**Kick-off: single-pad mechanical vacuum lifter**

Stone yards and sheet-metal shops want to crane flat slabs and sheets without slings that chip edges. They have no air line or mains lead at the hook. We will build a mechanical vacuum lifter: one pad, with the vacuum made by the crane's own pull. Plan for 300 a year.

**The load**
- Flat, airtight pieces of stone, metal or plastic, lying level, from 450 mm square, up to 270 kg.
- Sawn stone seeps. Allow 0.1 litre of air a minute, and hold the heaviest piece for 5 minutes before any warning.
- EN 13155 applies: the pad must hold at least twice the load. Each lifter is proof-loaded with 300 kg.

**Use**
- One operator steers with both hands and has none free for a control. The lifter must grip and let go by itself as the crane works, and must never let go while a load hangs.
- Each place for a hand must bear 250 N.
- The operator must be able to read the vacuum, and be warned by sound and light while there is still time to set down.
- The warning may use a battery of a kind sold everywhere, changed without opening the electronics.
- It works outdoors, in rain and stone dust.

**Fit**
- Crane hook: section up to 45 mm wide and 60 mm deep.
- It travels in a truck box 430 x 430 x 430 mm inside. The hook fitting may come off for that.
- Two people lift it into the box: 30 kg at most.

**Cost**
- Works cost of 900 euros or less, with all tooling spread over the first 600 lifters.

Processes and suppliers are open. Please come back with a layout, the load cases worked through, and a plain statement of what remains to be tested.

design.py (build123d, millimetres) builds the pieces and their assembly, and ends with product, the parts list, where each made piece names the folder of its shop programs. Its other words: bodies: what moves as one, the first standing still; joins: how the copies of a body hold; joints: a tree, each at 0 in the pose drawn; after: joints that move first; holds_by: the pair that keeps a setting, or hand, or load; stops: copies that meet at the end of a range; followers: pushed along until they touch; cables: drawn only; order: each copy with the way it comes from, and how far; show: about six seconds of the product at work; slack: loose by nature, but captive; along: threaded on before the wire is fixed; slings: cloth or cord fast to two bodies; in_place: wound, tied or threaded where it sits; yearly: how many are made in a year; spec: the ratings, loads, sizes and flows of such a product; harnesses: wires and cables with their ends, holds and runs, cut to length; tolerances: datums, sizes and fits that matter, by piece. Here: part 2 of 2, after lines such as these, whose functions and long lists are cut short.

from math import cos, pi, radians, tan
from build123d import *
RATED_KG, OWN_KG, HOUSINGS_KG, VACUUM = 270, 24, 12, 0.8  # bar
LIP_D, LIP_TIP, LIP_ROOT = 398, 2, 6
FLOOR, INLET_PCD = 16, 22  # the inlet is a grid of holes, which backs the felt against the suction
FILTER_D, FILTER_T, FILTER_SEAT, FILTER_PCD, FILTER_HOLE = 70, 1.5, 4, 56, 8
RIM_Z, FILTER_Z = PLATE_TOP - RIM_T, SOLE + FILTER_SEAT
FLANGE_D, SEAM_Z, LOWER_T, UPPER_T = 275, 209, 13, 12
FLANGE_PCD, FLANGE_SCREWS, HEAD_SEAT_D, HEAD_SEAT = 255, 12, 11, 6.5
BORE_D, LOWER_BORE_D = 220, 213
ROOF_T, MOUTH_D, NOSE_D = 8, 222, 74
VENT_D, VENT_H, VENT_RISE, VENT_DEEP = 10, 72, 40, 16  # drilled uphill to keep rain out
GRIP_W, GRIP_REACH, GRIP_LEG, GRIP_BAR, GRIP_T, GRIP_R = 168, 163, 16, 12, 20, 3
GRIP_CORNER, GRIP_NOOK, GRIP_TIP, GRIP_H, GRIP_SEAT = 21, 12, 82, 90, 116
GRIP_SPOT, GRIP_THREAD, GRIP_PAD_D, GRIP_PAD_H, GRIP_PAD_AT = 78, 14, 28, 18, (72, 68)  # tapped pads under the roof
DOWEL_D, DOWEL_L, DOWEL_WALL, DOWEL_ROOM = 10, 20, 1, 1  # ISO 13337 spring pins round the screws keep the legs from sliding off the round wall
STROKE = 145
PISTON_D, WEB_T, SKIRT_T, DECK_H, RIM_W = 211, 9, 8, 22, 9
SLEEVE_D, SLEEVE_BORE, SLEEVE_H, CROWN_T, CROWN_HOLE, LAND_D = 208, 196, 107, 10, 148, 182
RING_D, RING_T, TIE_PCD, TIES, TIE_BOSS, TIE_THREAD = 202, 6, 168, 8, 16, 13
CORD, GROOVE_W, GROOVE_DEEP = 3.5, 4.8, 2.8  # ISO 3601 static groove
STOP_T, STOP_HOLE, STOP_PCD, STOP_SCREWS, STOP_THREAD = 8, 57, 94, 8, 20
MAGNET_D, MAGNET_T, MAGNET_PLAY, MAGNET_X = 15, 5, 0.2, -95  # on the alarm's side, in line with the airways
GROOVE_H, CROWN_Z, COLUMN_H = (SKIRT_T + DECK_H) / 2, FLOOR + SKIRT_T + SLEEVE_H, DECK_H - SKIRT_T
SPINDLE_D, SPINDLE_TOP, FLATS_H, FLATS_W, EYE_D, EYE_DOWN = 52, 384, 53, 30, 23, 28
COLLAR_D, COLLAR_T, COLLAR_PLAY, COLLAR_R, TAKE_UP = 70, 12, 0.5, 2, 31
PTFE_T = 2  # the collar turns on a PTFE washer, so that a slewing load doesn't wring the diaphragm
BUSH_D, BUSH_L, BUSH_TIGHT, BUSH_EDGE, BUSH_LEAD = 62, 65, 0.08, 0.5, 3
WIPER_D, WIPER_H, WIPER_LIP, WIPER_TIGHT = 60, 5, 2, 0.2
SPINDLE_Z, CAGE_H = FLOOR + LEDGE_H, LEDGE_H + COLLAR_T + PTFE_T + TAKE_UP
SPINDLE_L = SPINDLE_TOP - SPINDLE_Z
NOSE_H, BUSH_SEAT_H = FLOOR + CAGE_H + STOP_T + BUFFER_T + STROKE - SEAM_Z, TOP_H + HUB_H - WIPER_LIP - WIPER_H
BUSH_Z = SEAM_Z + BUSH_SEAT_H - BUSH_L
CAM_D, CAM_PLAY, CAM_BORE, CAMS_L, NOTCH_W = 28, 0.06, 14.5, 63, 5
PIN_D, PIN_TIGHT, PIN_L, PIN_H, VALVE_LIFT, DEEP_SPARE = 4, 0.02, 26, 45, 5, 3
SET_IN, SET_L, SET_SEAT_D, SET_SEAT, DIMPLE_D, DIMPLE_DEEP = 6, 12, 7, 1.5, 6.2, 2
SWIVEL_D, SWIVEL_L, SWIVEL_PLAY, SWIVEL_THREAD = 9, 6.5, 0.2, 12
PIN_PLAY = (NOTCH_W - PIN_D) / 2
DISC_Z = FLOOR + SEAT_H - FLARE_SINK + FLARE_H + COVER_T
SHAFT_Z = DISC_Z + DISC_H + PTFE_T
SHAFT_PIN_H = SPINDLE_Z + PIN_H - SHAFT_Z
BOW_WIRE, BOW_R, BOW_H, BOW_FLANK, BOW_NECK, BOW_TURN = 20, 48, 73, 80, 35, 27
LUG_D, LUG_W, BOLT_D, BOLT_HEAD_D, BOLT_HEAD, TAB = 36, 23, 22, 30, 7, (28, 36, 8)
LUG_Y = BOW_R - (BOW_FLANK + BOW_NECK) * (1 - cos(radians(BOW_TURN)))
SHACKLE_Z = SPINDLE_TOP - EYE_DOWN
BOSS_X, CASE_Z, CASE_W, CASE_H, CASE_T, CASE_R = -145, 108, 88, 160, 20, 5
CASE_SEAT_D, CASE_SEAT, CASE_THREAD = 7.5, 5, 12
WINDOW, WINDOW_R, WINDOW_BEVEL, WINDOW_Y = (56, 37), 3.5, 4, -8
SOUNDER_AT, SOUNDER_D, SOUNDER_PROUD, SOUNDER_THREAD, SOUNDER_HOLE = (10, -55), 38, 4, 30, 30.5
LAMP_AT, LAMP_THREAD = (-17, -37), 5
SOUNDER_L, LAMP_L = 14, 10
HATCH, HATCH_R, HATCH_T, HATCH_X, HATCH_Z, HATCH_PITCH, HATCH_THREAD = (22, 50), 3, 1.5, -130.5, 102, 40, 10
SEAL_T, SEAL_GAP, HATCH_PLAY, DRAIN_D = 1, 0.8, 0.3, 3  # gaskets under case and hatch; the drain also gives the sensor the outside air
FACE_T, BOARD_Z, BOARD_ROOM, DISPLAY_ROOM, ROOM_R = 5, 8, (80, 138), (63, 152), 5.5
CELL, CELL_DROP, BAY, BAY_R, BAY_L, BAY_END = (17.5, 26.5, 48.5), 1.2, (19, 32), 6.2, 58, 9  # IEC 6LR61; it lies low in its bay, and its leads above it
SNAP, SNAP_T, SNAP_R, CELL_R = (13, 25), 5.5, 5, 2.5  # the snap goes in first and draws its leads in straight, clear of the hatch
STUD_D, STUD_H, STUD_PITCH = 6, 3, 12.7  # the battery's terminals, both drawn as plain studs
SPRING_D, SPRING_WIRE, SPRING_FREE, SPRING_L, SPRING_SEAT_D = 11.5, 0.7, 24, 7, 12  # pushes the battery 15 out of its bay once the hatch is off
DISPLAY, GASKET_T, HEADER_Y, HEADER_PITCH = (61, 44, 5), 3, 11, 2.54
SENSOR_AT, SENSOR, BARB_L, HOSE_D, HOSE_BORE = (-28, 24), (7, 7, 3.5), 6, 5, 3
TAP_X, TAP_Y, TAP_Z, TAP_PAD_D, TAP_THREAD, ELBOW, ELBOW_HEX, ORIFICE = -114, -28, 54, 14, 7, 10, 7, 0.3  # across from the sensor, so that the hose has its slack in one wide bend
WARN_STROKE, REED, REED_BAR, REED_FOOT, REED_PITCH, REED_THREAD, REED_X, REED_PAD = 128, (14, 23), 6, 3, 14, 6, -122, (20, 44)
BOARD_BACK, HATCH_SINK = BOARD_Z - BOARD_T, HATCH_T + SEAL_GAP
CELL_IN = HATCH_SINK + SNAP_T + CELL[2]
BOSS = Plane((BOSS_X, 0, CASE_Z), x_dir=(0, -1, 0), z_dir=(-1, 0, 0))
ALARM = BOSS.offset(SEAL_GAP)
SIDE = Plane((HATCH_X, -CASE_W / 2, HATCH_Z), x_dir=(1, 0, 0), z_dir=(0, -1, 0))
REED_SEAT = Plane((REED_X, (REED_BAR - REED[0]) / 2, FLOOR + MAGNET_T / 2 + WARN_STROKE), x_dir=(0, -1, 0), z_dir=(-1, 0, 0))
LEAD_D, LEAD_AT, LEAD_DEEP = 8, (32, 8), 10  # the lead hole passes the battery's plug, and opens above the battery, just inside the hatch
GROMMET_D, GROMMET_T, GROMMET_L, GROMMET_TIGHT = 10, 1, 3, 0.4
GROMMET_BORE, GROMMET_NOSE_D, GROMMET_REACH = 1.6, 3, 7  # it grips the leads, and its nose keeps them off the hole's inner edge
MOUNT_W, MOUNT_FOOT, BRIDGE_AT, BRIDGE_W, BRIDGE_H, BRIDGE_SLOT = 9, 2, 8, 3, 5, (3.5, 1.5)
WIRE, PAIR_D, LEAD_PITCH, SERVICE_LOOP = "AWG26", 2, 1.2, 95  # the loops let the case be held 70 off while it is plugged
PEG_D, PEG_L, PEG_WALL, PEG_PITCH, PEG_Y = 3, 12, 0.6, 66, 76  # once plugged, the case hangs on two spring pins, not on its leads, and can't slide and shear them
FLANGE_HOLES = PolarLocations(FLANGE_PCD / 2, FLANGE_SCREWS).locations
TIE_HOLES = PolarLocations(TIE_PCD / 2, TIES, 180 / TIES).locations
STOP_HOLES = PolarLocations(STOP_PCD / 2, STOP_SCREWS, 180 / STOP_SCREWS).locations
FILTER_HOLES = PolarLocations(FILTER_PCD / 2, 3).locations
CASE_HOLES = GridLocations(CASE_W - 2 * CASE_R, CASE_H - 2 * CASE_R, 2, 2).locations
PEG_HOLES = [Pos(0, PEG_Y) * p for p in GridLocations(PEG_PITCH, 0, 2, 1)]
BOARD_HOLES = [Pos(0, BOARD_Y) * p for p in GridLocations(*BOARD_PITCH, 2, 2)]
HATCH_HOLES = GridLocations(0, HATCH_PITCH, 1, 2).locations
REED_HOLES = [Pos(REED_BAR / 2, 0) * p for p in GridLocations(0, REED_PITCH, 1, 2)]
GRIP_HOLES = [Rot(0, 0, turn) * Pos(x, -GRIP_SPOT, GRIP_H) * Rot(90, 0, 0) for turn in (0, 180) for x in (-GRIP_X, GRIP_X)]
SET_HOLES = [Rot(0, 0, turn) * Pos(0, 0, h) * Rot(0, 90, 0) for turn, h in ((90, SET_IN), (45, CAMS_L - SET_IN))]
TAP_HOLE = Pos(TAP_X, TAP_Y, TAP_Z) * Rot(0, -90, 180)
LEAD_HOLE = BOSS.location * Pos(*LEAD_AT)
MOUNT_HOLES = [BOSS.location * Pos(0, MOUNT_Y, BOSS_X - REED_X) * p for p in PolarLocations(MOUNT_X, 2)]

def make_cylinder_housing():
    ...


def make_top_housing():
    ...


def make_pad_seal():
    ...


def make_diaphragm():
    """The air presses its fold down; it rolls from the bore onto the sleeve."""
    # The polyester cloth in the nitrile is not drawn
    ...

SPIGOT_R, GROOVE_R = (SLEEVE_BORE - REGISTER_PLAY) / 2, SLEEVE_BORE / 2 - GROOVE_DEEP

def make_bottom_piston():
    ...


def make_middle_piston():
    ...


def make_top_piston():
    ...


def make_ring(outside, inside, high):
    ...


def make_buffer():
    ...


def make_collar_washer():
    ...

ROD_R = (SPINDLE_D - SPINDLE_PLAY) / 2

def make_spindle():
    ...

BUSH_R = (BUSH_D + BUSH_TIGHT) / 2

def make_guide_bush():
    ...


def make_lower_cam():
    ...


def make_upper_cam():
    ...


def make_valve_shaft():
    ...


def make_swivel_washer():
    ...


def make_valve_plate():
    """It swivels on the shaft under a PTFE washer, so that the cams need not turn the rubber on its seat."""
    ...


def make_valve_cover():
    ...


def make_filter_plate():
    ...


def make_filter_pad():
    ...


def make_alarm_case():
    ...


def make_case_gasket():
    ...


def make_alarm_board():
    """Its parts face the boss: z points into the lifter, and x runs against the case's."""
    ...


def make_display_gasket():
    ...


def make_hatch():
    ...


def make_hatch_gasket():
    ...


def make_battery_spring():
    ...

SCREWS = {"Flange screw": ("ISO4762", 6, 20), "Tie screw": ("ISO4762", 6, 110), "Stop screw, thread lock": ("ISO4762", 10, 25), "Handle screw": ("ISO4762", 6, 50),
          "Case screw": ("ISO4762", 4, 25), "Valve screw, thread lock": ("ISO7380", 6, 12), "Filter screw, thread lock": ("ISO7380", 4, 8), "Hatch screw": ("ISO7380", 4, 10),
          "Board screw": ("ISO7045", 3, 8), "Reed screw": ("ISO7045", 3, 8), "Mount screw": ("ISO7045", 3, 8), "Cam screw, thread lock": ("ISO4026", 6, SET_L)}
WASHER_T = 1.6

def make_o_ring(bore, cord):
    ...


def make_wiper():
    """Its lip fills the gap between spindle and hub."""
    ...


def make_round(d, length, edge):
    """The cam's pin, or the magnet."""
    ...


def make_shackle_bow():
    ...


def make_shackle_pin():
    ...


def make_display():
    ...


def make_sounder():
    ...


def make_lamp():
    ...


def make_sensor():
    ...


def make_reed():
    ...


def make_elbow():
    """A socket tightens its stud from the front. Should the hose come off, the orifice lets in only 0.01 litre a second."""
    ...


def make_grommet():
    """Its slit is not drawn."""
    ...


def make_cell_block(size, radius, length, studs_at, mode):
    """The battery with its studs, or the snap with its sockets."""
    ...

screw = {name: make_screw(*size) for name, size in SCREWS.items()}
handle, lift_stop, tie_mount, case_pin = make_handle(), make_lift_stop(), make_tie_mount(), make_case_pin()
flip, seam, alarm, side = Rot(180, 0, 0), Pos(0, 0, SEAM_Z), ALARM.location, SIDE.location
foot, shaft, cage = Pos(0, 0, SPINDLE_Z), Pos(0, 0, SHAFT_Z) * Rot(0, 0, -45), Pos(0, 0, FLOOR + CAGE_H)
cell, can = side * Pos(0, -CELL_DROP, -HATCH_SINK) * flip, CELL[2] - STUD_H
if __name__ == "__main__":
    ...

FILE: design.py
    set_out = (CAM_D - CAM_PLAY) / 2 - DIMPLE_DEEP + SET_L
    assembly = Compound(children=[
        Pos(0, 0, 0) * make_cylinder_housing(),  # Cylinder housing-1
        Pos(0, 0, 0) * make_pad_seal(),  # Pad seal-1
        Pos(0, 0, FILTER_Z) * make_filter_pad(),  # Filter pad-1
        Pos(0, 0, FILTER_Z - FILTER_T) * make_filter_plate(),  # Filter plate-1
        *[Pos(0, 0, FILTER_Z - FILTER_T) * p * flip * screw["Filter screw, thread lock"] for p in FILTER_HOLES],  # Filter screw, thread lock
        seam * make_top_housing(),  # Top housing-1
        *[seam * Pos(0, 0, UPPER_T - HEAD_SEAT) * p * screw["Flange screw"] for p in FLANGE_HOLES],  # Flange screw
        *[seam * Pos(0, 0, GRIP_H) * Rot(0, 0, turn) * handle for turn in (0, 180)],  # Handle
        *[seam * p * make_ring(DOWEL_D, DOWEL_D - 2 * DOWEL_WALL, DOWEL_L) for p in GRIP_HOLES],  # Handle dowel
        *[seam * p * Pos(0, 0, GRIP_SEAT - GRIP_SPOT) * screw["Handle screw"] for p in GRIP_HOLES],  # Handle screw
        Pos(0, 0, BUSH_Z) * make_guide_bush(),  # Guide bush-1
        seam * Pos(0, 0, BUSH_SEAT_H) * make_wiper(),  # Rod wiper-1
        Pos(0, 0, 0) * make_diaphragm(),  # Rolling diaphragm-1
        Pos(0, 0, FLOOR) * make_bottom_piston(),  # Bottom piston-1
        Pos(MAGNET_X, 0, FLOOR + MAGNET_PLAY) * make_round(MAGNET_D, MAGNET_T, 0.2),  # Magnet-1
        Pos(0, 0, FLOOR + GROOVE_H) * make_o_ring(round(2 * GROOVE_R), CORD),  # Piston O-ring-1
        Pos(0, 0, FLOOR + SKIRT_T) * make_middle_piston(),  # Middle piston-1
        Pos(0, 0, CROWN_Z) * make_top_piston(),  # Top piston-1
        *[Pos(0, 0, CROWN_Z + RING_T) * p * screw["Tie screw"] for p in TIE_HOLES],  # Tie screw
        *[cage * Rot(0, 0, turn) * lift_stop for turn in (0, 180)],  # Lift stop
        *[cage * Pos(0, 0, STOP_T) * p * screw["Stop screw, thread lock"] for p in STOP_HOLES],  # Stop screw, thread lock
        cage * Pos(0, 0, STOP_T) * make_buffer(),  # Buffer ring-1
        foot * make_spindle(),  # Spindle-1
        foot * Pos(0, 0, COLLAR_T) * make_collar_washer(),  # Collar washer-1
        foot * Rot(0, 0, 90) * make_lower_cam(),  # Lower cam-1
        foot * Pos(0, 0, CAMS_L) * Rot(0, 0, 45) * flip * make_upper_cam(),  # Upper cam-1
        *[foot * p * Pos(0, 0, set_out) * screw["Cam screw, thread lock"] for p in SET_HOLES],  # Cam screw, thread lock
        shaft * make_valve_shaft(),  # Valve shaft-1
        shaft * Pos(-PIN_L / 2, 0, SHAFT_PIN_H) * Rot(0, 90, 0) * make_round(PIN_D, PIN_L, PIN_D / 10),  # Cam pin-1
        shaft * Pos(0, 0, -PTFE_T) * make_swivel_washer(),  # Swivel washer-1
        shaft * Pos(0, 0, -SWIVEL_L - WASHER_T) * make_ring(12, 6.4, WASHER_T),  # Valve washer-1
        shaft * Pos(0, 0, -SWIVEL_L - WASHER_T) * flip * screw["Valve screw, thread lock"],  # Valve screw, thread lock-1
        Pos(0, 0, DISC_Z) * make_valve_plate(),  # Valve plate-1
        Pos(0, 0, DISC_Z) * make_valve_cover(),  # Valve cover-1
        Pos(0, 0, SHACKLE_Z) * make_shackle_bow(),  # Shackle bow-1
        Pos(0, 0, SHACKLE_Z) * make_shackle_pin(),  # Shackle pin-1
        alarm * make_alarm_case(),  # Alarm case-1
        alarm * Pos(0, 0, -SEAL_T) * make_case_gasket(),  # Case gasket-1
        *[alarm * p * Pos(0, 0, CASE_T - CASE_SEAT) * screw["Case screw"] for p in CASE_HOLES],  # Case screw
        *[BOSS.location * p * Pos(0, 0, -PEG_L / 2) * case_pin for p in PEG_HOLES],  # Case pin
        alarm * Pos(0, 0, BOARD_Z) * Rot(0, 180, 0) * make_alarm_board(),  # Alarm board-1
        *[alarm * p * Pos(0, 0, BOARD_BACK) * flip * screw["Board screw"] for p in BOARD_HOLES],  # Board screw
        alarm * Pos(0, 0, BOARD_Z) * make_display(),  # Display-1
        alarm * Pos(0, WINDOW_Y, CASE_T - FACE_T - GASKET_T) * make_display_gasket(),  # Display gasket-1
        alarm * Pos(*SOUNDER_AT, CASE_T) * make_sounder(),  # Sounder-1
        alarm * Pos(*SOUNDER_AT, CASE_T - FACE_T - 4) * make_ring(SOUNDER_THREAD + 6, SOUNDER_THREAD, 4),  # Sounder nut-1
        alarm * Pos(*LAMP_AT, CASE_T) * make_lamp(),  # Indicator lamp-1
        alarm * Pos(*SENSOR_AT, BOARD_BACK) * Rot(0, 180, 0) * make_sensor(),  # Vacuum sensor-1
        TAP_HOLE * make_elbow(),  # Hose elbow-1
        LEAD_HOLE * make_grommet(),  # Lead grommet-1
        REED_SEAT.location * make_reed(),  # Reed switch-1
        *[REED_SEAT.location * p * Pos(0, 0, REED_FOOT) * screw["Reed screw"] for p in REED_HOLES],  # Reed screw
        *[p * tie_mount for p in MOUNT_HOLES],  # Tie mount
        *[p * Pos(0, 0, MOUNT_FOOT) * screw["Mount screw"] for p in MOUNT_HOLES],  # Mount screw
        side * Pos(0, 0, -CELL_IN - SPRING_L) * make_battery_spring(),  # Battery spring-1
        cell * make_cell_block(CELL[:2], CELL_R, can, can, Mode.ADD),  # Battery-1
        cell * Pos(0, 0, can) * make_cell_block(SNAP, SNAP_R, SNAP_T + STUD_H, 0, Mode.SUBTRACT),  # Battery snap-1
        side * Pos(0, 0, -HATCH_T - SEAL_T) * make_hatch_gasket(),  # Hatch gasket-1
        side * Pos(0, 0, -HATCH_T) * make_hatch(),  # Hatch-1
        *[side * p * screw["Hatch screw"] for p in HATCH_HOLES],  # Hatch screw
    ])


def copies(name, count):
    return [f"{name}-{k + 1}" for k in range(count)]


def made(name, material, finish):
    return {name: {"folder": name.lower().replace(" ", "_"), "material": material, "finish": finish}}


def put(names, way, travel):
    return {"put": [names] if isinstance(names, str) else names, "from": way, "travel": travel}


def spot(frame, *point):
    return list(frame.from_local_coords(point))


def led(*points):
    """Where the fitter leads a run, from the middle of the boss's face."""
    return [spot(BOSS, *p) for p in points]


def header(ref, **more):
    return {"board": "Alarm board-1", "ref": ref, **more}


def leads(unit, at, out, row):
    return {"on": unit, "by": "lead", "at": at, "out": out, "row": row, "pitch": LEAD_PITCH}


def tie(k):
    return {"tie": f"Tie mount-{k}", "at": spot(Plane(MOUNT_HOLES[k - 1]), BRIDGE_AT, 0, BRIDGE_H + PAIR_D / 2), "along": ABOVE}


ORANGE, ABOVE, BELOW, FRONT, BEHIND, NEAR, FAR = "#ffa000 paint", [0, 0, 1], [0, 0, -1], [-1, 0, 0], [1, 0, 0], [0, -1, 0], [0, 1, 0]
HUNG_N, HOOK_N = round((RATED_KG + HOUSINGS_KG) * 9.81), round((RATED_KG + OWN_KG) * 9.81)
SUCTION_N = round(VACUUM / 10 * pi / 4 * ((BORE_D + SLEEVE_D) / 2) ** 2)
product = {
    "name": "Mechanical vacuum lifter, single pad, 270 kg",
    "yearly": 300,
    "pieces": {
        **made("Cylinder housing", "aluminium A356", ORANGE),
        **made("Top housing", "aluminium A356", ORANGE),
        **made("Handle", "aluminium 6061-T6", "black paint"),
        **made("Pad seal", "rubber NBR", "black rubber"),
        **made("Rolling diaphragm", "rubber NBR", "black rubber"),
        **made("Bottom piston", "aluminium A356", "aluminium"),
        **made("Middle piston", "aluminium A356", "aluminium"),
        **made("Top piston", "aluminium 6061-T6", "aluminium"),
        **made("Lift stop", "structural steel S355", "zinc steel"),
        **made("Buffer ring", "rubber NBR", "black rubber"),
        **made("Spindle", "steel C45", "hard chrome"),
        **made("Collar washer", "PTFE", "white plastic"),
        **made("Guide bush", "bronze CuSn12", "bronze"),
        **made("Lower cam", "case-hardening steel 16MnCr5", "blackened steel"),
        **made("Upper cam", "case-hardening steel 16MnCr5", "blackened steel"),
        **made("Valve shaft", "stainless steel 303", "stainless steel"),
        **made("Swivel washer", "PTFE", "white plastic"),
        **made("Valve plate", "brass C360", "brass"),
        **made("Valve cover", "rubber NBR", "black rubber"),
        **made("Filter plate", "stainless steel 304", "stainless steel"),
        **made("Filter pad", "felt", "white felt"),
        **made("Alarm case", "aluminium 6061-T6", "aluminium"),
        **made("Alarm board", "FR4", "green plastic"),  # the controller's firmware is left out
        **made("Display gasket", "foam", "black foam"),
        **made("Hatch", "stainless steel 304", "stainless steel"),
        **made("Case gasket", "rubber EPDM", "black rubber"),
        **made("Hatch gasket", "rubber EPDM", "black rubber"),
        **made("Battery spring", "stainless steel 304", "stainless steel"),
        **{name: {"bought": f"{kind} M{m}x{length}", "finish": "zinc steel"} for name, (kind, m, length) in SCREWS.items()},
        "Valve washer": {"bought": "ISO7089 M6"},
        "Cam pin": {"bought": f"hardened dowel pin ISO 8734 {PIN_D}x{PIN_L}, 60 HRC", "material": "bearing steel 100Cr6", "finish": "steel"},
        "Magnet": {"bought": f"MAGNET {MAGNET_D}x{MAGNET_T}"},  # neodymium N42
        "Handle dowel": {"bought": f"light spring pin ISO 13337 {DOWEL_D}x{DOWEL_L}", "material": "spring steel", "finish": "blackened steel"},  # its slit is not drawn
        "Case pin": {"bought": f"spring pin ISO 8752 {PEG_D}x{PEG_L}", "material": "stainless steel 304", "finish": "stainless steel"},
        "Piston O-ring": {"bought": f"ORING {round(2 * GROOVE_R)}x{CORD}", "material": "rubber NBR"},
        "Rod wiper": {"bought": f"rod wiper {SPINDLE_D} x {WIPER_D} x {WIPER_H}/{WIPER_H + WIPER_LIP}", "material": "rubber NBR", "finish": "black rubber"},
        "Shackle bow": {"bought": "forged bow of a screw-pin shackle, WLL 5 t", "material": "alloy steel 42CrMo4", "finish": ORANGE,
                        "threads": [{"male": False, "d": BOLT_D, "pitch": 2.5, "from": [0, LUG_W / 2 - LUG_Y, 0], "to": [0, -LUG_W / 2 - LUG_Y, 0]}]},
        "Shackle pin": {"bought": "screw pin M22 of a shackle, WLL 5 t", "material": "alloy steel 42CrMo4", "finish": ORANGE,
                        "threads": [{"male": True, "d": BOLT_D, "pitch": 2.5, "from": [0, LUG_W / 2 - LUG_Y + 3, 0], "to": [0, -LUG_W / 2 - LUG_Y - 1, 0]}]},
        "Display": {"bought": "LCD module 61 x 44, I2C, 3.3 V 0.2 mA, 2 uA asleep", "material": "glass", "finish": "#22261c plastic", "grams": 22},
        "Sounder": {"bought": "panel piezo sounder M30 with sealing ring, IP65, 9 V 15 mA, 95 dB, with leads", "material": "ABS", "finish": "black plastic", "grams": 14,
                    "threads": [{"male": True, "d": SOUNDER_THREAD, "pitch": 1.5, "from": [0, 0, 0], "to": [0, 0, -SOUNDER_L]}]},
        "Sounder nut": {"bought": "ring nut M30x1.5", "material": "ABS", "finish": "black plastic",
                        "threads": [{"male": False, "d": SOUNDER_THREAD, "pitch": 1.5, "from": [0, 0, 0], "to": [0, 0, 4]}]},
        "Indicator lamp": {"bought": "screw-in panel LED M5, red, smoked lens, 4 mA, with leads", "material": "PC", "finish": "black plastic", "grams": 1,
                           "threads": [{"male": True, "d": LAMP_THREAD, "pitch": 0.8, "from": [0, 0, 0], "to": [0, 0, -LAMP_L]}]},
        "Vacuum sensor": {"bought": "pressure sensor XGZP6859D, -100 to 0 kPa, 3.3 V", "material": "PPS-GF40", "finish": "black plastic", "grams": 1},
        "Reed switch": {"bought": "flange reed sensor 23 x 14 x 6, closes at 1.5 mT, with leads and 3-way JST PH plug", "material": "PBT-GF30", "finish": "black plastic", "grams": 4},
        "Hose elbow": {"bought": f"banjo barb elbow M5 for 3 mm hose, with {ORIFICE} mm orifice and sealing rings", "material": "brass CW617N", "finish": "brass",
                       "threads": [{"male": True, "d": 5, "pitch": 0.8, "from": [0, 0, 0], "to": [0, 0, 2 - TAP_THREAD]}]},
        "Lead grommet": {"bought": f"split push-in cable bush with bend relief, bore {GROMMET_BORE}, for an {LEAD_D} mm hole", "material": "rubber NBR", "finish": "black rubber"},
        "Tie mount": {"bought": "screw-on cable tie mount with a side lug, for 2.5 mm ties", "material": "PA6", "finish": "white plastic"},
        "Battery": {"bought": "alkaline battery 9 V 6LR61", "material": "mild steel S235", "finish": "dark grey paint", "grams": 46},
        "Battery snap": {"bought": "hard-shell 9 V battery snap with end leads and 2-way JST PH plug", "material": "PP", "finish": "black plastic", "grams": 3},
    },
    "bodies": {
        "frame": ["Cylinder housing-1"],
        "piston": ["Bottom piston-1", "Magnet-1", "Buffer ring-1", "Piston O-ring-1", "Middle piston-1", "Top piston-1", *copies("Tie screw", TIES), *copies("Lift stop", 2), *copies("Stop screw, thread lock", STOP_SCREWS)],
        "spindle": ["Spindle-1", "Collar washer-1", "Lower cam-1", "Upper cam-1", *copies("Cam screw, thread lock", 2)],
        "valve disc": ["Valve plate-1", "Valve cover-1", "Swivel washer-1"],
        "valve shaft": ["Valve shaft-1", "Cam pin-1", "Valve washer-1", "Valve screw, thread lock-1"],
        "shackle": ["Shackle bow-1", "Shackle pin-1"],
    },
    # The grommet grips by its own squeeze
    "joins": [["Guide bush-1", "Top housing-1", "press"], ["Magnet-1", "Bottom piston-1", "glue"], ["Pad seal-1", "Cylinder housing-1", "snap"],
              ["Cam pin-1", "Valve shaft-1", "press"], ["Valve cover-1", "Valve plate-1", "snap"],
              ["Display-1", "Alarm board-1", "solder"], ["Vacuum sensor-1", "Alarm board-1", "solder"], ["Display gasket-1", "Alarm case-1", "glue"],
              ["Lead grommet-1", "Cylinder housing-1", "press"], *[[pin, "Cylinder housing-1", "press"] for pin in copies("Case pin", 2)],
              ["Case gasket-1", "Alarm case-1", "glue"], ["Hatch gasket-1", "Hatch-1", "glue"], ["Battery spring-1", "Cylinder housing-1", "glue"],
              ["Battery snap-1", "Battery-1", "press"], ["Collar washer-1", "Spindle-1", "rests"], *[["Buffer ring-1", stop, "rests"] for stop in copies("Lift stop", 2)],
              *[[dowel, seat, "press"] for k, dowel in enumerate(copies("Handle dowel", 4)) for seat in ("Top housing-1", f"Handle-{k // 2 + 1}")]],
    "joints": [
        {"name": "stroke", "type": "slide", "on": "frame", "moves": "piston", "at": [0, 0, BUSH_Z], "axis": ABOVE, "range": [0, STROKE], "holds_by": "load"},
        # The spindle can also swivel on its collar washer
        {"name": "take-up", "type": "slide", "on": "piston", "moves": "spindle", "at": [0, 0, SPINDLE_Z], "axis": ABOVE, "range": [0, TAKE_UP], "holds_by": "load"},
        {"name": "valve", "type": "slide", "on": "piston", "moves": "valve disc", "at": [0, 0, SHAFT_Z], "axis": ABOVE, "range": [0, VALVE_LIFT + PIN_PLAY], "after": {"take-up": TAKE_UP}},
        {"name": "index", "type": "hinge", "on": "valve disc", "moves": "valve shaft", "at": [0, 0, SHAFT_Z], "axis": ABOVE},
        {"name": "shackle", "type": "hinge", "on": "spindle", "moves": "shackle", "at": [0, 0, SHACKLE_Z], "axis": FAR, "slack": True},
    ],
    "stops": [{"joint": "stroke", "at": 0, "between": ["Bottom piston-1", "Cylinder housing-1"]}, {"joint": "stroke", "at": STROKE, "between": ["Buffer ring-1", "Top housing-1"]},
              {"joint": "take-up", "at": 0, "between": ["Spindle-1", "Bottom piston-1"]}, {"joint": "take-up", "at": TAKE_UP, "between": ["Collar washer-1", "Lift stop-1"]}],
    "followers": [{"joint": "index", "between": ["Cam pin-1", "Lower cam-1", "Upper cam-1"], "toward": 1, "runs_on": 45},  # no spring turns it: the cams' ramps do, in turn
                  {"joint": "valve", "between": ["Cam pin-1", "Lower cam-1"], "toward": -1}],
    "slings": [["Rolling diaphragm-1", "frame", "piston"]],  # clamped by both beads, it rolls and never comes taut
    "order": [
        {"put": ["Cylinder housing-1"]},
        {"group": "piston", "steps": [
            {"put": ["Bottom piston-1"]}, put("Magnet-1", BELOW, 15),
            {"group": "spindle", "steps": [
                {"put": ["Spindle-1"]}, put("Collar washer-1", ABOVE, 340), put("Upper cam-1", BELOW, 75), put("Cam screw, thread lock-2", [1, 1, 0], 25),
                {"group": "valve", "steps": [
                    {"put": ["Valve shaft-1"]}, put("Cam pin-1", [1, -1, 0], 30), put("Lower cam-1", BELOW, 50), put("Swivel washer-1", BELOW, 15),
                    put("Valve plate-1", BELOW, 15), put("Valve washer-1", BELOW, 15), put("Valve screw, thread lock-1", BELOW, 25), put("Valve cover-1", BELOW, 15)]},
                put("@valve", BELOW, 100), put("Cam screw, thread lock-1", FAR, 30)]},
            put("@spindle", ABOVE, 75), put("Lift stop-1", FAR, 70), put("Lift stop-2", NEAR, 70), put(copies("Stop screw, thread lock", STOP_SCREWS), ABOVE, 40),
            put("Buffer ring-1", ABOVE, 300), {"put": ["Piston O-ring-1"], "in_place": "opened"},  # stretched over the spigot
            put("Middle piston-1", ABOVE, 380), put("Rolling diaphragm-1", ABOVE, 280), put("Top piston-1", ABOVE, 280),
            put(copies("Tie screw", TIES), ABOVE, 200)]},
        put("@piston", ABOVE, 220),
        {"group": "top", "steps": [
            {"put": ["Top housing-1"]}, put("Rod wiper-1", BELOW, 130), put("Guide bush-1", BELOW, 120)]},
        put("@top", ABOVE, 190), put(copies("Flange screw", FLANGE_SCREWS), ABOVE, 200),
        put(copies("Handle dowel", 4)[:2], NEAR, 40), put(copies("Handle dowel", 4)[2:], FAR, 40),
        put("Handle-1", NEAR, 100), put("Handle-2", FAR, 100), put(copies("Handle screw", 4)[:2], NEAR, 130), put(copies("Handle screw", 4)[2:], FAR, 130),
        put("Shackle bow-1", ABOVE, 60), put("Shackle pin-1", FAR, 110),
        put("Filter pad-1", BELOW, 20), put("Filter plate-1", BELOW, 20), put(copies("Filter screw, thread lock", 3), BELOW, 20), put("Pad seal-1", BELOW, 30),
        put(copies("Case pin", 2), FRONT, 15), put("Hose elbow-1", FRONT, 45), put(copies("Tie mount", 2), FRONT, 30), put(copies("Mount screw", 2), FRONT, 35),
        put("Reed switch-1", FRONT, 30), put(copies("Reed screw", 2), FRONT, 35), put("Battery spring-1", NEAR, 70),
        # The snap's plug is threaded from the empty bay to the boss's face, and the split grommet closes the hole behind it; the snap hangs outside to take the battery
        put("Lead grommet-1", FRONT, 15), {"group": "battery", "steps": [{"put": ["Battery-1"]}, put("Battery snap-1", FAR, 20)]}, put("@battery", NEAR, 70),
        {"group": "hatch", "steps": [{"put": ["Hatch-1"]}, put("Hatch gasket-1", FAR, 15)]}, put("@hatch", NEAR, 20), put(copies("Hatch screw", 2), NEAR, 20),
        {"group": "alarm", "steps": [
            {"put": ["Alarm case-1"]}, put("Sounder-1", FRONT, 25), put("Sounder nut-1", BEHIND, 25), put("Indicator lamp-1", FRONT, 20), put("Display gasket-1", BEHIND, 25),
            {"group": "board", "steps": [{"put": ["Alarm board-1"]}, put("Vacuum sensor-1", BEHIND, 10), put("Display-1", FRONT, 10)]},
            put("@board", BEHIND, 25), put(copies("Board screw", 4), BEHIND, 25), put("Case gasket-1", BEHIND, 25)]},
        put("@alarm", FRONT, 40), put(copies("Case screw", 4), FRONT, 35),
    ],
    "harnesses": [
        # The leads in the bay let the snap come 35 out of it; grommet and tie take a pull on them
        {"name": "Battery lead", "after": "Battery spring-1",
         "ends": {"snap": leads("Battery snap-1", spot(SIDE, 0, SNAP[1] / 2 - CELL_DROP, SNAP_T / 2 - CELL_IN), ABOVE, BEHIND), "J2": header("J2")},
         "holds": {"grommet": {"by": "Lead grommet-1", "after": "Lead grommet-1", "at": spot(BOSS, *LEAD_AT, (GROMMET_T - GROMMET_REACH) / 2), "along": FRONT}, "tie": tie(1)},
         "runs": [["snap", 50, *led((10, 8, -14)), "grommet", 45, *led((32, 14, 4), (32, 22, -6)), "tie"],
                  {"via": ["tie", SERVICE_LOOP, *led((29, 55, -16), (19, 64, -13), (9, 53, -11), (11, 35, -11), (20, 27, -10)), "J2"], "cover": "twisted"}],
         "wires": [["BAT", "snap.1", "J2.1", f"{WIRE} flex red", 0.1], ["GND", "snap.2", "J2.2", f"{WIRE} flex black", 0.1]]},
        {"name": "Reed lead", "after": "Reed screw-2",
         "ends": {"reed": leads("Reed switch-1", spot(REED_SEAT, (REED_BAR - REED[0]) / 2, -REED[1] / 2, REED_BAR / 2), BELOW, BEHIND), "J3": header("J3")},
         "holds": {"tie": tie(2)},
         "runs": [{"via": ["reed", 42, *led((-7, 22, -20), (-22, 29, -18)), "tie", SERVICE_LOOP, *led((-29, 58, -16), (-18, 69, -14), (-7, 56, -12)), "J3"], "cover": "twisted"}],
         "wires": [["STROKE", "reed.1", "J3.1", f"{WIRE} white", 0.001], ["GND", "reed.2", "J3.3", f"{WIRE} black", 0.001]]},
        # No plug passes the indicator's hole: the crimped contacts go into their housing once both units are in the case
        {"name": "Face leads", "after": "Board screw-4",
         "ends": {"sounder": leads("Sounder-1", spot(ALARM, *SOUNDER_AT, CASE_T - SOUNDER_L), BEHIND, FAR),
                  "lamp": leads("Indicator lamp-1", spot(ALARM, *LAMP_AT, CASE_T - LAMP_L), BEHIND, FAR), "J4": header("J4", fitted_in_place=True)},
         "runs": [{"via": ["sounder", 50, *led((9, -57, -8), (3, -49, -9), (-1, -43, 2)), "J4"], "cover": "twisted"},
                  {"via": ["lamp", 50, *led((-19, -47, 3), (-13, -55, 3), (-6, -47, 4)), "J4"], "cover": "twisted"}],
         "wires": [["+9V", "sounder.1", "J4.1", f"{WIRE} red", 0.015], ["HORN", "sounder.2", "J4.2", f"{WIRE} blue", 0.015],
                   ["LAMP", "lamp.1", "J4.3", f"{WIRE} yellow", 0.004], ["GND", "lamp.2", "J4.4", f"{WIRE} black", 0.004]]},
        # The hose grips by its own stretch, and its barbs are drawn plain
        {"name": "Sensor hose", "after": "Hose elbow-1",
         "ends": {"elbow": {"on": "Hose elbow-1", "by": "fitting", "at": spot(Plane(TAP_HOLE), 0, -ELBOW / 2, ELBOW / 2), "out": FAR},
                  "sensor": {"on": "Vacuum sensor-1", "by": "fitting", "at": spot(ALARM, *SENSOR_AT, BOARD_BACK - SENSOR[2]), "out": BEHIND}},
         "runs": [["elbow", 150, *led((-8, -55, -26), (-31, -30, -24), (-30, 3, -23)), "sensor"]],
         "cables": [{"kind": f"PU hose {HOSE_D}x{HOSE_BORE}", "d": HOSE_D, "from": "elbow", "to": "sensor"}]},
    ],
    "show": [{"move": {"take-up": TAKE_UP}, "seconds": 1, "steady": True}, {"move": {"stroke": 50}, "seconds": 1}, {"light": True, "seconds": 0.4},
             {"move": {"stroke": 0}, "seconds": 0.7}, {"move": {"take-up": 0}, "seconds": 1, "steady": True},
             {"move": {"take-up": TAKE_UP}, "seconds": 1, "steady": True}, {"move": {"stroke": STROKE}, "seconds": 1}],
    "tolerances": {"Top housing": {"features": [{"at": [0, 0, BUSH_SEAT_H - BUSH_L / 2], "d": BUSH_D, "size": "JS7"}]},
                   "Guide bush": {"features": [{"at": [BUSH_R, 0, BUSH_L / 2], "size": "js7"}, {"at": [SPINDLE_D / 2, 0, BUSH_L / 2], "size": "H8"}]},
                   "Spindle": {"features": [{"at": [ROD_R, 0, SPINDLE_L / 2], "size": "h7", "ra": 0.4}]}},
    "spec": {
        "size": [LIP_D, LIP_D, SHACKLE_Z + BOW_H + BOW_R + BOW_WIRE / 2], "volts": 9, "watts": 0.2, "grams": OWN_KG * 1000,
        "mates": [["Shackle bow-1", "crane hook"]],
        "work": [{"drive": "stroke", "by": "fluid", "out": "stroke", "travel": STROKE, "newtons": HUNG_N, "rated": SUCTION_N}],  # the suction on the piston carries load and housings
        "loads": [{"on": "Shackle bow-1", "newtons": HOOK_N, "way": ABOVE, "at": [0, 0, SHACKLE_Z + BOW_H + BOW_R]}, {"in": "Cylinder housing-1", "bar": -VACUUM},
                  {"on": "Handle-1", "newtons": 250, "way": ABOVE, "at": [0, GRIP_BAR / 2 - GRIP_REACH, SEAM_Z + GRIP_H]}],
        "flows": [{"of": "air", "bar": VACUUM, "in": [0, MOUTH_D / 2 + 2, SEAM_Z + VENT_H + 2], "out": [0, 0, FILTER_Z - FILTER_T / 2],
                   "open": {"take-up": TAKE_UP, "index": 135, "valve": VALVE_LIFT}, "shut": {"take-up": TAKE_UP, "index": 45, "valve": 0}, "bore": 4}],
    },
}
